**Hand-over after the customer visit: front stabilizer link**

The customer sells replacement chassis parts for passenger cars. They need a link that joins the front strut to the arm of the stabilizer bar. When one wheel rises, it pushes or pulls the arm so that the bar resists body roll. Volume is 100,000 links a year. It is a middle-priced part: cost matters a good deal, but a link that knocks comes back under warranty.

**What it bolts to**
- Each end has an M10 x 1.25 threaded stud. It goes through a 10.2 to 10.5 mm hole in a mild-steel bracket 4 to 7 mm thick.
- The nuts come with the link and are tightened to 55 N m. They must not work loose. The fitter reaches each joint from the nut side only.
- Pivot centres are 300 mm apart, within 1 mm.
- At neutral the studs point opposite ways, square to the link within 3 degrees.

**Room, at neutral**
- Each joint stays within a 44 mm circle round its stud's axis.
- From the bracket's face to the back of the joint: 40 mm at most.
- Mass with nuts: 0.5 kg at most.

**Movement and load**
- Each stud tilts at least 20 degrees in every direction and turns at least 30 degrees each way.
- A stud stays where the fitter sets it, yet moves by hand: 0.5 to 2 N m.
- Peak load is 3.5 kN along the link, push and pull. The customer's rig runs 800,000 reversals at that load.
- Each new joint gives no more than 0.1 mm under 1 kN, or it knocks.
- A worn joint must not come apart.

**Surroundings**
- Open wheel arch: water, grit and road salt, -30 to 70 C.
- No servicing. The link is replaced whole.

**Design reasoning**

**What the joints have to do**

The link itself only sees push and pull, provided that its axis runs through both pivot centres. I make that a rule. The difficulty is in the ends: 20 degrees of tilt all round, 30 degrees of turn, and almost no give.

A rubber bush is the cheap answer, so I size it first. A bush 25 mm long, tilted 20 degrees, moves its ends 12.5 x tan 20 = 4.5 mm. To keep the rubber near 50 percent strain its wall must be about 9 mm thick, and a wall that soft gives a millimetre or more under 1 kN. The limit is 0.1 mm. So each end gets a ball joint, greased for life and sealed by a rubber boot.

I load the ball from the back of its housing, thread first. Loading it from the stud's side would need a mouth wider than the ball, and only the closure would then hold a worn joint together. From behind, the steel mouth can be 18.5 mm: it passes the stud's 18 mm flange but not the 20 mm ball.

**Ball, neck and the 22 degree cone**

The ball runs in an acetal seat that reaches from 55 degrees behind its equator to 27 degrees in front. Seen from the side, less its slots and grease grooves, that band covers about 210 mm2, so 3.5 kN gives a mean of 17 MPa. I estimate the peak at about twice that. A 16 mm ball would save room, but the mean would rise to about 27 MPa, too much for hot acetal.

I design for 22 degrees of tilt. The neck widens away from the ball at 11.8 degrees, and the housing's mouth flares at 22 + 11.8 = 33.8 degrees, so at full tilt the neck lies along the flare instead of striking an edge. The stud's collar then clears the housing's front by about 0.5 mm. The boot's bead and ring need the next 4.9 mm, and the flange is 3 mm thick, which puts the bracket's face 23.5 mm from the ball's centre.

That distance is the longest lever in the stud. On the way to it, two sections matter:
- Neck, 11.3 mm across and 10.4 mm out: 36 N m / 141 mm3 = 258 MPa.
- Boot recess, 13.55 mm across and 18.3 mm out: 64 N m / 244 mm3 = 262 MPa.

They are evenly loaded, and both have 3 mm fillets. I estimate nearly 400 MPa with the notches counted. 42CrMo4, quenched and tempered to a yield above 900 MPa, takes the peak easily, but 800,000 reversals come close to its endurance.

**The bolted face**

The 9.1 mm shank could not carry 3.5 kN x 23.5 mm = 82 N m alone, so the flange must stay seated. The nuts come waxed, and at 55 N m I expect a preload of about 55 / (0.18 x 0.010) = 30.6 kN, and reckon with 30 kN. Friction of 0.14 then holds 4.2 kN sideways. On the widest hole the face bears on 154 mm2 between 10.5 and 17.5 mm. Preload gives 195 MPa and bending adds or takes away 180 MPa, so the face just stays closed, with about 375 MPa at one edge. A 16.5 mm flange would press about 510 MPa there, which is about all a mild-steel bracket will take. The 18 mm flange still passes the mouth, but the boot has to stretch from 13 to 18 mm to go over it. The fillet behind the flange ends at 16.5 mm, as a wider one would squeeze the boot's small bead harder.

The stud stands 20 mm beyond the flange. That leaves room for a 7 mm bracket, a 10 mm nut and the end chamfer. A socket for a 5 mm hex key in the tip lets the fitter hold the stud from the nut side. The nuts are bought DIN 985 with nylon inserts, waxed and supplied loose.

**Taking out the play without locking the ball**

If the end plate simply squeezed the seat, every tolerance in ball, seat and bore would show up as torque. Instead the seat carries eighteen pips, moulded 0.4 mm too tall. The plate lands steel on steel on a turned step and crushes them on the way. Their area is 18 x 2.27 = 41 mm2, so at roughly 100 MPa they yield at about 4 kN, and that sets the closing force. The pips push the seat into a bore that tapers 3 degrees a side and against a spherical ledge, which curls its six fingers over the ball. A freshly closed joint is too stiff, so it is warmed to relax the seat. I expect about 1 N m afterwards; the warming temperature is trimmed on first samples.

The plate is dished 2.5 mm. It stores grease, and it also clears the ball, whose flat pole dips an edge 1.35 mm beyond the step at full tilt.

**Rod and housings**

Forging the rod and both housings in one piece means a long die and an awkward body to turn from both ends. Separate housings are short cold forgings in C10C, pierced, then turned for the bore, mouth and boot groove. They are welded to a plain S355 bar.

The bar is 9.525 mm stock. It buckles at π² x 210,000 x 404 / 300² = 9.3 kN, 2.7 times the peak. An 8 mm bar would buckle at 4.6 kN, which leaves little for a bent link. A 12 x 1.5 mm tube is stiffer and saves about 45 g, but its flat end meets the round housing at only two points, its wall can fold in the weld, and it can rust inside. The mass limit doesn't call for it.

A flat bar end meets the housing on a line, where resistance butt welding starts. About 1.6 mm of bar at each end is upset into a bead 11 mm across. The bead must stay small, because the boot starts 5.8 mm from the rod's axis and the bead reaches 5.5 mm.

**Keeping salt out**

The boot is compression-moulded chloroprene with a 1.2 mm wall at its bulge. One bead sits in the housing's groove, the other in the stud's recess, each under a sprung ring of 0.9 mm wire. The large bead is moulded 0.3 mm a side under its groove, the small one 0.25 mm. At 0.3 mm the small bead would be squeezed 32 percent under one end of its ring, more than the 30 I want. When the stud turns, it slips in the greased small bead. At the back, the housing's lip is rolled over the end plate's rim and seals it against the step.

At 200,000 joints a year, dies and moulds pay for the housing, stud, seat, plate and boot. The studs are headed with their sockets, thread-rolled, turned and hardened, and their balls are ground.

**Order of assembly**

1. Weld the housings to the bar against a stop at 300 mm, mouths opposite, with copper mandrels in the bores.
2. Coat and bake the body before any plastic or rubber goes in.
3. Slip the seat over the greased ball and feed both in from behind.
4. Press the end plate home, roll the lip and warm the joint.
5. Stretch the boot over the flange, then fit the large and small rings.
6. Repeat at the other end and pack with two nuts.

**Check against the brief**

- Centres 300 mm within 1 mm, studs opposite and square within 3 degrees: met as drawn; the weld jig must prove its scatter.
- Thread, holes, brackets and nut-side access: met. The inserts' hold against loosening is to be tested.
- Circle of 44 mm: met, 39.3 mm over the boot's seam.
- Depth of 40 mm: met, 36.0 mm to the end plate's dome.
- Mass: met, about 0.42 kg.
- Tilt and turn: met, 22 degrees all round and endless turn.
- Hand torque of 0.5 to 2 N m: to be tested.
- 3.5 kN peak: to be tested. At room temperature the sums hold with 30 kN of preload, but with little margin: the flange's edge lifts at about 3.8 kN. At 70 C the seat is near yield and may bed in. Dry threads may leave only 25 kN of preload, and the edge would then lift at about 3.2 kN. That is why the nuts are waxed, and at least 30 kN must be measured at 55 N m before release.
- 800,000 reversals: to be tested. The stud's recess, the weld's toe and the hot seat are the places to watch.
- Give of 0.1 mm under 1 kN: to be tested; I estimate 0.03 mm at most.
- Worn joint stays together: met against pulling out, as the ball is 1.5 mm larger than the steel mouth. Against pushing in, the end plate and the rolled lip must hold it, which is to be tested.
- Salt, water and temperature: to be tested. The lip is rolled after painting, so its edge may rust first. The small bead is squeezed 25 percent, and 29 percent under one end of its ring. A trial must show that the boot goes over the 18 mm flange unharmed.
- Price: not costed.

design.py (build123d, millimetres) builds the pieces and their assembly, and ends with product, the parts list, where each made piece names the folder of its shop programs. Its other words: bodies: what moves as one, the first standing still; joins: how the copies of a body hold; joints: a tree, each at 0 in the pose drawn; holds_by: the pair that keeps a setting, or hand, or load; flexible: thin and springy; stops: copies that meet at the end of a range; order: each copy with the way it comes from, and how far; show: about six seconds of the product at work; stands: false if it is held, hung or bolted down; mounted: what a wall, door or bench holds; set: formed after fitting; beside: lies by the product; slings: cloth or cord fast to two bodies; part_of: the larger machine; in_place: wound, tied or threaded where it sits; yearly: how many are made in a year; spec: the ratings, loads, sizes and flows of such a product; turn: leaves its place by turning.

FILE: design.py
from math import atan2, cos, radians, sin, sqrt

from build123d import *


# Link. The pieces of a joint have the ball's centre as their origin, and z along the stud.
CENTRES = 300
ROD_D = 9.525
UPSET_D, UPSET_H, UPSET_ROUND = 11, 4, 0.7  # the bead that each weld throws up into a recess of the welder's jaws
TILT = 22  # degrees each way
EDGE = 0.4  # small chamfers and root radii

# Ball stud
BALL_D, POLE_Z = 20, -8.5  # the flat pole carries grease into the seat
WAIST_D, NECK_D, NECK_Z, NECK_FILLET = 10.5, 13, 14.5, 3  # the neck tapers toward the ball to clear the seat
WAIST_Z = sqrt(BALL_D**2 - WAIST_D**2) / 2
NECK_TAPER = atan2((NECK_D - WAIST_D) / 2, NECK_Z - WAIST_Z)
NECK_OFFSET = WAIST_D / 2 * cos(NECK_TAPER) - WAIST_Z * sin(NECK_TAPER)  # of its flank from the ball's centre
COLLAR_D, COLLAR_Z, COLLAR_ROUND = 16.2, 15, 0.3  # keeps the boot's small bead and its ring behind the flange
FLANGE_D, FLANGE_Z, FACE_Z, FLANGE_ROUND = 18, 20.5, 23.5, 0.25  # stays seated with the nut tightened to 55 N m
RECESS_D, RECESS_Z, ROOT_FILLET, FLANGE_FILLET = 13.5, 15.6, 1.5, 3  # the wide fillet lies where the stud bends most
FILLET_END_D = 16.5  # the wide fillet stops short of the flange's rim, to spare the boot's small bead
FLOOR_FROM = RECESS_Z + sqrt(ROOT_FILLET**2 - (ROOT_FILLET - (COLLAR_D - RECESS_D) / 2)**2)
FLOOR_TO = FLANGE_Z - sqrt(FLANGE_FILLET**2 - (FLANGE_FILLET - (FILLET_END_D - RECESS_D) / 2)**2)
THREAD_D, PITCH, THREAD_Z, TIP_Z, TIP_CHAMFER = 10, 1.25, 25.4, 43.5, 1  # ISO 261 M10 x 1.25
SHANK_D, SHANK_FILLET = 9.1, 0.5  # the blank of a 6g thread, with room for its coat; the fillet clears a 10.2 hole
KEY_AF, KEY_DEPTH = 5.1, 4.5  # socket for a 5 mm ISO 2936 hex key

# Housing
HOUSING_D, BACK_Z, SHOULDER_Z = 29.5, -11.5, 5.8
LIP_D, LIP_BORE, LIP_ROUND = 26.5, 22.5, 1.5
STEP_Z, COUNTERBORE_D = -8.5, 25.7  # the lip clamps the end plate on this step
BORE_D, BORE_TAPER = 23, 3  # a cone, degrees a side, that wedges the seat onto the ball and runs into a spherical ledge
BORE_Z = -0.25  # the ledge's centre lies behind the ball's, as the seat's drafted fingers thin toward their tips
GROOVE_D, RIM_D, RIM_Z, FRONT_Z = 26.6, 28, 9.4, 10.4
MOUTH_D = 18.5  # passes the stud's flange but not its ball
TAPER_Z, LEDGE_Z = BORE_Z + BORE_D / 2 * sin(radians(BORE_TAPER)), BORE_Z + sqrt(BORE_D**2 - MOUTH_D**2) / 2  # the ledge's ends
FLARE = radians(TILT) + NECK_TAPER  # the neck lies on the flared mouth at full tilt
FLARE_R = (NECK_OFFSET + FRONT_Z * sin(FLARE)) / cos(FLARE)
FLARE_Z = (MOUTH_D / 2 * cos(FLARE) - NECK_OFFSET) / sin(FLARE)

# End plate
PLATE_D, PLATE_T = 25.5, 1.52
DOME_R, DOME_Z, DOME_BEND = 16.5, -11, 3.5  # on the side toward the seat, where it stores grease

# Ball seat. One mould half forms both faces of its wall, to 0.02 in thickness; in diameter it stretches to fit
SEAT_D, SOCKET_D = BORE_D + 0.01, BALL_D - 0.01  # the nip under the pips' force: 0.5 to 1.5 N m on the stud once settled
WRAP, CRADLE = 27, 55  # degrees that the socket reaches before and behind the ball's equator
SLOTS, SLOT_W, GREASE_R = 6, 1.2, 0.4  # a grease groove leads from the open base to each slot
SKIRT_Z, BASE_Z = -7, -8.9  # both clear of the end plate
PIPS = 3 * SLOTS  # they bear the ball's back thrust, also when hot
PIP_D, PIP_R, PIP_H = 1.7, 10.6, SKIRT_Z - STEP_Z  # as crushed by the end plate, at about 4 kN
CRUSH = 0.4  # the pips are moulded this much taller, and take up the tolerances of ball, seat and bore

# Boot
BOOT_D, BULGE_Z, BULGE_R, CROWN_Z, SEAM_R = 39, 12.3, 2.6, 16.8, 0.15
BULGE_START, BULGE_SWEEP = -78, 148  # degrees
CUFF_D, CUFF_LIP_D, NOSE_D, NOSE_LIP_D, BOOT_LIP_T = 30.4, 32.6, 16.2, 18.6, 0.8
BOOT_WALL, SQUEEZE, NOSE_SQUEEZE = 1.2, 0.3, 0.25  # the large and the small bead are moulded this much a side under their grooves
CUFF_SQUEEZE = 0.5  # the large bead is also this much wider than its groove

# Boot rings
WIRE_D, COIL_PITCH = 0.9, 1
RING_BITE = 0.15  # depth to which a ring sinks into the rubber
LARGE_RING_R, LARGE_TURNS, LARGE_RING_Z = (CUFF_D + WIRE_D) / 2 - RING_BITE, 1.85, 7.1
SMALL_RING_R, SMALL_TURNS, SMALL_RING_Z = (NOSE_D + WIRE_D) / 2 - RING_BITE, 1.9, 17.3
LARGE_RING_START, SMALL_RING_START = 30, -105  # degrees round the stud

# Lock nut, DIN 985 M10 x 1.25
NUT_AF, NUT_H, HEX_H, CROWN_D, CROWN_BORE, CROWN_ROUND = 17, 10, 7.3, 16.6, 12.2, 1.4
INSERT_D, INSERT_BORE, INSERT_H = 14, 9, 2.1
NUT_SPOTS, NUT_TURN = ((-21.5, -108), (-18, 110)), 24  # the nuts are supplied loose

UPSET_Y = (CENTRES - HOUSING_D) / 2 - UPSET_H
AXIS_Z = BOOT_D / 2 + SEAM_R
ENDS = {1: -1, 2: 1}  # each joint's side along y, which is also the way its stud points along x


def corners(sketch, *points):
    return [sketch.vertices().sort_by_distance(point)[0] for point in points]


def dome_r(z):
    """Radius of the end plate's hollow at height z."""
    return sqrt(DOME_R**2 - (DOME_Z + DOME_R - z)**2)


def bore_r(z, d=BORE_D):
    """Radius of the housing's tapered bore at height z."""
    return (d / 2 + (BORE_Z - z) * sin(radians(BORE_TAPER))) / cos(radians(BORE_TAPER))


def recess_line(radius):
    """Draws the boot's recess in the stud, from the collar's edge to the flange's back."""
    floor = Line((radius, FLOOR_FROM), (radius, FLOOR_TO))
    TangentArc(floor @ 0, (COLLAR_D / 2, RECESS_Z), tangent=(0, -1))
    TangentArc(floor @ 1, (FILLET_END_D / 2, FLANGE_Z), tangent=(0, 1))


def make_rod():
    with BuildPart() as rod:
        with BuildSketch() as half:
            Polygon((0, 0), (ROD_D / 2, 0), (ROD_D / 2, UPSET_Y), (UPSET_D / 2, UPSET_Y),
                    (UPSET_D / 2, CENTRES / 2), (0, CENTRES / 2), align=None)
            fillet(corners(half, (UPSET_D / 2, UPSET_Y)), UPSET_ROUND)
            mirror(about=Plane.XZ)
        revolve(axis=Axis.Y)
        with GridLocations(0, CENTRES, 1, 2):  # saddles for the housings
            Cylinder(HOUSING_D / 2, 2 * UPSET_D, rotation=(0, 90, 0), mode=Mode.SUBTRACT)
    return rod.part


def make_housing():
    lip_z = STEP_Z - PLATE_T
    with BuildPart() as housing:
        with BuildSketch(Plane.XZ) as wall:
            with BuildLine():
                ledge = RadiusArc((MOUTH_D / 2, LEDGE_Z), (bore_r(TAPER_Z), TAPER_Z), BORE_D / 2)
                Polyline(ledge @ 1, (bore_r(STEP_Z), STEP_Z), (COUNTERBORE_D / 2, STEP_Z), (PLATE_D / 2, lip_z),
                         (LIP_BORE / 2, lip_z), (LIP_BORE / 2, BACK_Z), (LIP_D / 2, BACK_Z), (HOUSING_D / 2, STEP_Z),
                         (HOUSING_D / 2, SHOULDER_Z), (GROOVE_D / 2, SHOULDER_Z), (GROOVE_D / 2, RIM_Z), (RIM_D / 2, RIM_Z),
                         (RIM_D / 2, FRONT_Z), (FLARE_R, FRONT_Z), (MOUTH_D / 2, FLARE_Z), ledge @ 0)
            make_face()
            fillet(corners(wall, (LIP_D / 2, BACK_Z)), LIP_ROUND)
            chamfer(corners(wall, (RIM_D / 2, FRONT_Z)), EDGE)
        revolve()
    return housing.part


def make_ball_stud():
    root = (WAIST_D / 2, WAIST_Z)
    collar = (COLLAR_D / 2, COLLAR_Z), (COLLAR_D / 2, RECESS_Z)
    with BuildPart() as stud:
        with BuildSketch(Plane.XZ) as half:
            with BuildLine():
                ball = RadiusArc((sqrt(BALL_D**2 / 4 - POLE_Z**2), POLE_Z), root, -BALL_D / 2)
                Polyline(root, (NECK_D / 2, NECK_Z), *collar)
                recess_line(RECESS_D / 2)
                Polyline((FILLET_END_D / 2, FLANGE_Z), (FLANGE_D / 2, FLANGE_Z), (FLANGE_D / 2, FACE_Z),
                         (SHANK_D / 2, FACE_Z), (SHANK_D / 2, THREAD_Z),
                         (THREAD_D / 2, THREAD_Z), (THREAD_D / 2, TIP_Z), (0, TIP_Z), (0, POLE_Z), ball @ 0)
            make_face()
            fillet(corners(half, root), NECK_FILLET)
            fillet(corners(half, (NECK_D / 2, NECK_Z)), ROOT_FILLET)
            fillet(corners(half, *collar), COLLAR_ROUND)
            fillet(corners(half, (FLANGE_D / 2, FLANGE_Z), (FLANGE_D / 2, FACE_Z)), FLANGE_ROUND)
            fillet(corners(half, (SHANK_D / 2, FACE_Z)), SHANK_FILLET)
            chamfer(corners(half, (THREAD_D / 2, TIP_Z)), TIP_CHAMFER)
        revolve()
        with BuildSketch(Plane.XY.offset(TIP_Z)):
            RegularPolygon(KEY_AF / 2, 6, major_radius=False)
        extrude(amount=-KEY_DEPTH, mode=Mode.SUBTRACT)
    return stud.part


def make_ball_seat(pip_h=PIP_H):
    with BuildPart() as seat:
        with BuildSketch(Plane.XZ) as wall:
            with BuildLine():
                socket = CenterArc((0, 0), SOCKET_D / 2, -CRADLE, CRADLE + WRAP)
                nose = CenterArc((0, BORE_Z), SEAT_D / 2, BORE_TAPER, WRAP - BORE_TAPER)
                base = RadiusArc(*[(sqrt(BORE_D**2 / 4 - z**2), z) for z in (BASE_Z, SKIRT_Z)], -BORE_D / 2)
                Line(socket @ 1, nose @ 1)
                Polyline(nose @ 0, (bore_r(SKIRT_Z, SEAT_D), SKIRT_Z), base @ 1)
                Polyline(base @ 0, ((socket @ 0).X, BASE_Z), socket @ 0)
            make_face()
            fillet(corners(wall, base @ 1), EDGE)
        revolve()
        with BuildSketch(*[Plane.XZ.rotated((0, 0, 360 * k / SLOTS)) for k in range(SLOTS)]):  # slots between the fingers
            SlotCenterPoint((0, SOCKET_D / 4), (0, 0), SLOT_W)
        extrude(amount=BORE_D, mode=Mode.SUBTRACT)
        with PolarLocations(0, SLOTS // 2):  # grease grooves
            Torus(SOCKET_D / 2, GREASE_R, rotation=(0, 90, 0), mode=Mode.SUBTRACT)
        with BuildSketch(Plane.XY.offset(SKIRT_Z)):  # pips behind the fingers
            with PolarLocations(PIP_R, PIPS):
                Circle(PIP_D / 2 * sqrt(PIP_H / pip_h))
        extrude(amount=-pip_h)
        fillet(seat.edges(Select.LAST).group_by(Axis.Z)[-1], EDGE)
    return seat.part


def make_end_plate():
    knee = (dome_r(STEP_Z), STEP_Z)
    with BuildPart() as plate:
        with BuildSketch(Plane.XZ):
            with BuildLine() as inside:
                RadiusArc((0, DOME_Z), knee, -DOME_R)
                Line(knee, (PLATE_D / 2, STEP_Z))
                fillet(corners(inside, knee), DOME_BEND)
                offset(amount=PLATE_T, side=Side.RIGHT)
            make_face()
        revolve()
    return plate.part


def make_boot():
    cuff_r = GROOVE_D / 2 - SQUEEZE
    cuff_lip, nose_lip = (CUFF_LIP_D / 2, SHOULDER_Z + BOOT_LIP_T), (NOSE_LIP_D / 2, FLANGE_Z - BOOT_LIP_T)
    bulge, bead_z = (BOOT_D / 2 - BULGE_R, BULGE_Z), RIM_Z + CUFF_SQUEEZE
    with BuildPart() as boot:
        with BuildSketch(Plane.XZ) as wall:
            with BuildLine():
                outer = CenterArc(bulge, BULGE_R, BULGE_START, BULGE_SWEEP)
                inner = CenterArc(bulge, BULGE_R - BOOT_WALL, BULGE_START, BULGE_SWEEP)
                crown = TangentArc(outer @ 1, (NOSE_D / 2, CROWN_Z), tangent=outer % 1)
                TangentArc(inner @ 1, (COLLAR_D / 2, RECESS_Z), tangent=inner % 1)
                Polyline(outer @ 0, (CUFF_D / 2, RIM_Z), (CUFF_D / 2, cuff_lip[1]), cuff_lip, (CUFF_LIP_D / 2, SHOULDER_Z),
                         (cuff_r, SHOULDER_Z), (cuff_r, bead_z), (RIM_D / 2, bead_z), (RIM_D / 2, FRONT_Z), inner @ 0)
                Polyline(crown @ 1, (NOSE_D / 2, nose_lip[1]), nose_lip, (NOSE_LIP_D / 2, FLANGE_Z), (FILLET_END_D / 2, FLANGE_Z))
                recess_line(RECESS_D / 2 - NOSE_SQUEEZE)
            make_face()
            fillet(corners(wall, cuff_lip, nose_lip, (NOSE_D / 2, nose_lip[1]), (CUFF_D / 2, RIM_Z), (NOSE_D / 2, CROWN_Z)), EDGE)
            with Locations((BOOT_D / 2, BULGE_Z)):  # seam at the mould's parting
                Circle(SEAM_R)
        revolve()
    return boot.part


def coil(radius, turns):
    with BuildPart() as ring:
        with BuildLine():
            path = Helix(COIL_PITCH, turns * COIL_PITCH, radius, lefthand=True)
        with BuildSketch(Plane(path @ 0, z_dir=path % 0)):
            Circle(WIRE_D / 2)
        sweep(is_frenet=True)
    return ring.part


def make_large_boot_ring():
    return coil(LARGE_RING_R, LARGE_TURNS)


def make_small_boot_ring():
    return coil(SMALL_RING_R, SMALL_TURNS)


def make_lock_nut():
    with BuildPart() as nut:
        with BuildSketch(Plane.XZ) as wall:
            Polygon((THREAD_D / 2, 0), (CROWN_D / 2, 0), (CROWN_D / 2 + HEX_H, HEX_H / 2), (CROWN_D / 2, HEX_H),
                    (CROWN_D / 2, NUT_H), (CROWN_BORE / 2, NUT_H), (CROWN_BORE / 2, HEX_H + INSERT_H),
                    (INSERT_D / 2, HEX_H + INSERT_H), (INSERT_D / 2, HEX_H), (THREAD_D / 2, HEX_H), align=None)
            fillet(corners(wall, (CROWN_D / 2, NUT_H)), CROWN_ROUND)
        revolve()
        with BuildSketch():
            RegularPolygon(NUT_AF / 2, 6, major_radius=False)
        extrude(amount=NUT_H, mode=Mode.INTERSECT)
    return nut.part


def make_nut_insert():
    with BuildPart() as insert:
        with BuildSketch(Plane.XY.offset(HEX_H)):
            Circle(INSERT_D / 2)
            Circle(INSERT_BORE / 2, mode=Mode.SUBTRACT)
        extrude(amount=INSERT_H)
    return insert.part


if __name__ == "__main__":
    ends = [Location((0, side * CENTRES / 2, AXIS_Z), (0, side * 90, side * 90)) for side in ENDS.values()]
    nut_places = [Location((x, y, 0), NUT_TURN) for x, y in NUT_SPOTS]
    housing, stud, seat, plate, boot = make_housing(), make_ball_stud(), make_ball_seat(), make_end_plate(), make_boot()
    large_ring, small_ring, nut, insert = make_large_boot_ring(), make_small_boot_ring(), make_lock_nut(), make_nut_insert()
    assembly = Compound(children=[
        Location((0, 0, AXIS_Z)) * make_rod(),  # Rod-1
        *[end * housing for end in ends],  # Housing
        *[end * stud for end in ends],  # Ball stud
        *[end * seat for end in ends],  # Ball seat
        *[end * plate for end in ends],  # End plate
        *[end * boot for end in ends],  # Boot
        *[end * Location((0, 0, LARGE_RING_Z), LARGE_RING_START) * large_ring for end in ends],  # Large boot ring
        *[end * Location((0, 0, SMALL_RING_Z), SMALL_RING_START) * small_ring for end in ends],  # Small boot ring
        *[place * nut for place in nut_places],  # Lock nut
        *[place * insert for place in nut_places],  # Nut insert
    ])

product = {
    "name": "Front stabilizer link",
    "part_of": "car front suspension",
    "yearly": 100000,
    "pieces": {
        # The black paint is an electrocoat on the welded body
        "Rod": {"folder": "rod", "material": "structural steel S355", "finish": "black paint", "set": True},
        "Housing": {"folder": "housing", "material": "cold-heading steel C10C", "finish": "black paint", "set": True},
        "Ball stud": {"folder": "ball_stud", "material": "alloy steel 42CrMo4", "finish": "black zinc flake"},
        "Ball seat": {"folder": "ball_seat", "material": "acetal (POM)", "finish": "white plastic", "set": True},
        "End plate": {"folder": "end_plate", "material": "steel DC01", "finish": "yellow zinc"},
        "Boot": {"folder": "boot", "material": "rubber CR", "finish": "black rubber"},
        "Large boot ring": {"folder": "large_boot_ring", "material": "spring steel", "finish": "yellow zinc", "flexible": True},
        "Small boot ring": {"folder": "small_boot_ring", "material": "spring steel", "finish": "yellow zinc", "flexible": True},
        "Lock nut": {"bought": "nylon-insert lock nut DIN 985 M10 x 1.25", "material": "steel", "finish": "zinc steel",
                     "threads": [{"male": False, "d": THREAD_D, "pitch": PITCH, "from": [0, 0, 0], "to": [0, 0, HEX_H]}]},
        "Nut insert": {"bought": "nylon-insert lock nut DIN 985 M10 x 1.25", "material": "PA6", "finish": "#1c3c78 plastic"},
    },
    # A small ring tilts with its stud, but stays with the boot when the stud spins
    "bodies": {"link": ["Rod-1"], **{f"stud {n}": [f"Ball stud-{n}", f"Small boot ring-{n}"] for n in ENDS}},
    "joins": [join for n in ENDS for join in (
        [f"Housing-{n}", "Rod-1", "weld"],  # resistance butt weld, upset to a stop, with a copper mandrel in the housing's bore
        [f"Ball seat-{n}", f"Housing-{n}", "press"],  # wedged into the taper by its pips
        [f"Housing-{n}", f"End plate-{n}", "stake"],  # the rolled lip pinches the plate's rim on the step, and seals it
        [f"Large boot ring-{n}", f"Boot-{n}", "clamp"],
        [f"Boot-{n}", f"Housing-{n}", "clamp"],  # under the large ring
        [f"Small boot ring-{n}", f"Boot-{n}", "clamp"],
        [f"Boot-{n}", f"Ball stud-{n}", "clamp"])],  # under the small ring; a spinning stud slips in the greased bead
    "joints": [{"name": f"ball {n}", "type": "ball", "on": "link", "moves": f"stud {n}",
                "at": [0, side * CENTRES / 2, AXIS_Z], "axis": [side, 0, 0],
                "range": {"tilt": [-TILT, TILT], "lean": [-TILT, TILT], "turn": [-180, 180]},  # a round cone, and spin without end
                "holds_by": [f"Ball seat-{n}", f"Ball stud-{n}"]} for n, side in ENDS.items()],
    "stops": [{"joint": f"ball {n}.{way}", "at": at, "between": [f"Ball stud-{n}", f"Housing-{n}"]}
              for n in ENDS for way in ("tilt", "lean") for at in (-TILT, TILT)],
    "slings": [[f"Boot-{n}", "link", f"stud {n}"] for n in ENDS],
    "order": [
        {"put": ["Rod-1"]},
        *[{"put": [f"Housing-{n}"], "from": [0, side, 0], "travel": 20} for n, side in ENDS.items()],
        *[step for n, side in ENDS.items() for step in (
            {"group": f"seated ball {n}", "steps": [
                {"put": [f"Ball stud-{n}"]},
                {"put": [f"Ball seat-{n}"], "from": [-side, 0, 0], "travel": 20}]},  # with grease, which is not drawn
            {"put": [f"@seated ball {n}"], "from": [-side, 0, 0], "travel": 65},  # the ledge curls the seat's fingers onto the ball
            {"put": [f"End plate-{n}"], "from": [-side, 0, 0], "travel": 15},  # held on the step while the lip is rolled; warmth then settles the seat
            {"put": [f"Boot-{n}"], "from": [side, 0, 0], "travel": 45},  # greased, and stretched over the flange
            {"put": [f"Large boot ring-{n}"], "in_place": "opened"},
            {"put": [f"Small boot ring-{n}"], "in_place": "opened"})],
        *[{"put": [f"Lock nut-{n}", f"Nut insert-{n}"], "from": [-1, 0, 0], "travel": 40} for n in ENDS]],
    "show": [{"move": {f"ball {n}.{way}": angle for n in ENDS for way, angle in zip(("tilt", "lean", "turn"), pose)}, "seconds": 1}
             for pose in ((20, 0, 30), (0, 20, 0), (-20, 0, -30), (0, -20, 0), (20, 0, 30), (0, 0, 0))],
    "stands": False,
    "mounted": ["Ball stud-2"],
    "beside": [f"{piece}-{n}" for piece in ("Lock nut", "Nut insert") for n in ENDS],
    "spec": {"size": [2 * TIP_Z, CENTRES + BOOT_D, BOOT_D], "grams": 415, "use": "car, outdoor", "celsius": [-30, 70],
             "mates": [[f"Ball stud-{n}", "M10x1.25"] for n in ENDS],
             # A brief peak, whose line runs through both ball centres; each bolted flange takes its moment
             "loads": [{"on": "Ball stud-1", "newtons": 3500, "way": [0, way, 0], "at": [0, -CENTRES / 2, AXIS_Z]} for way in (-1, 1)]},
}
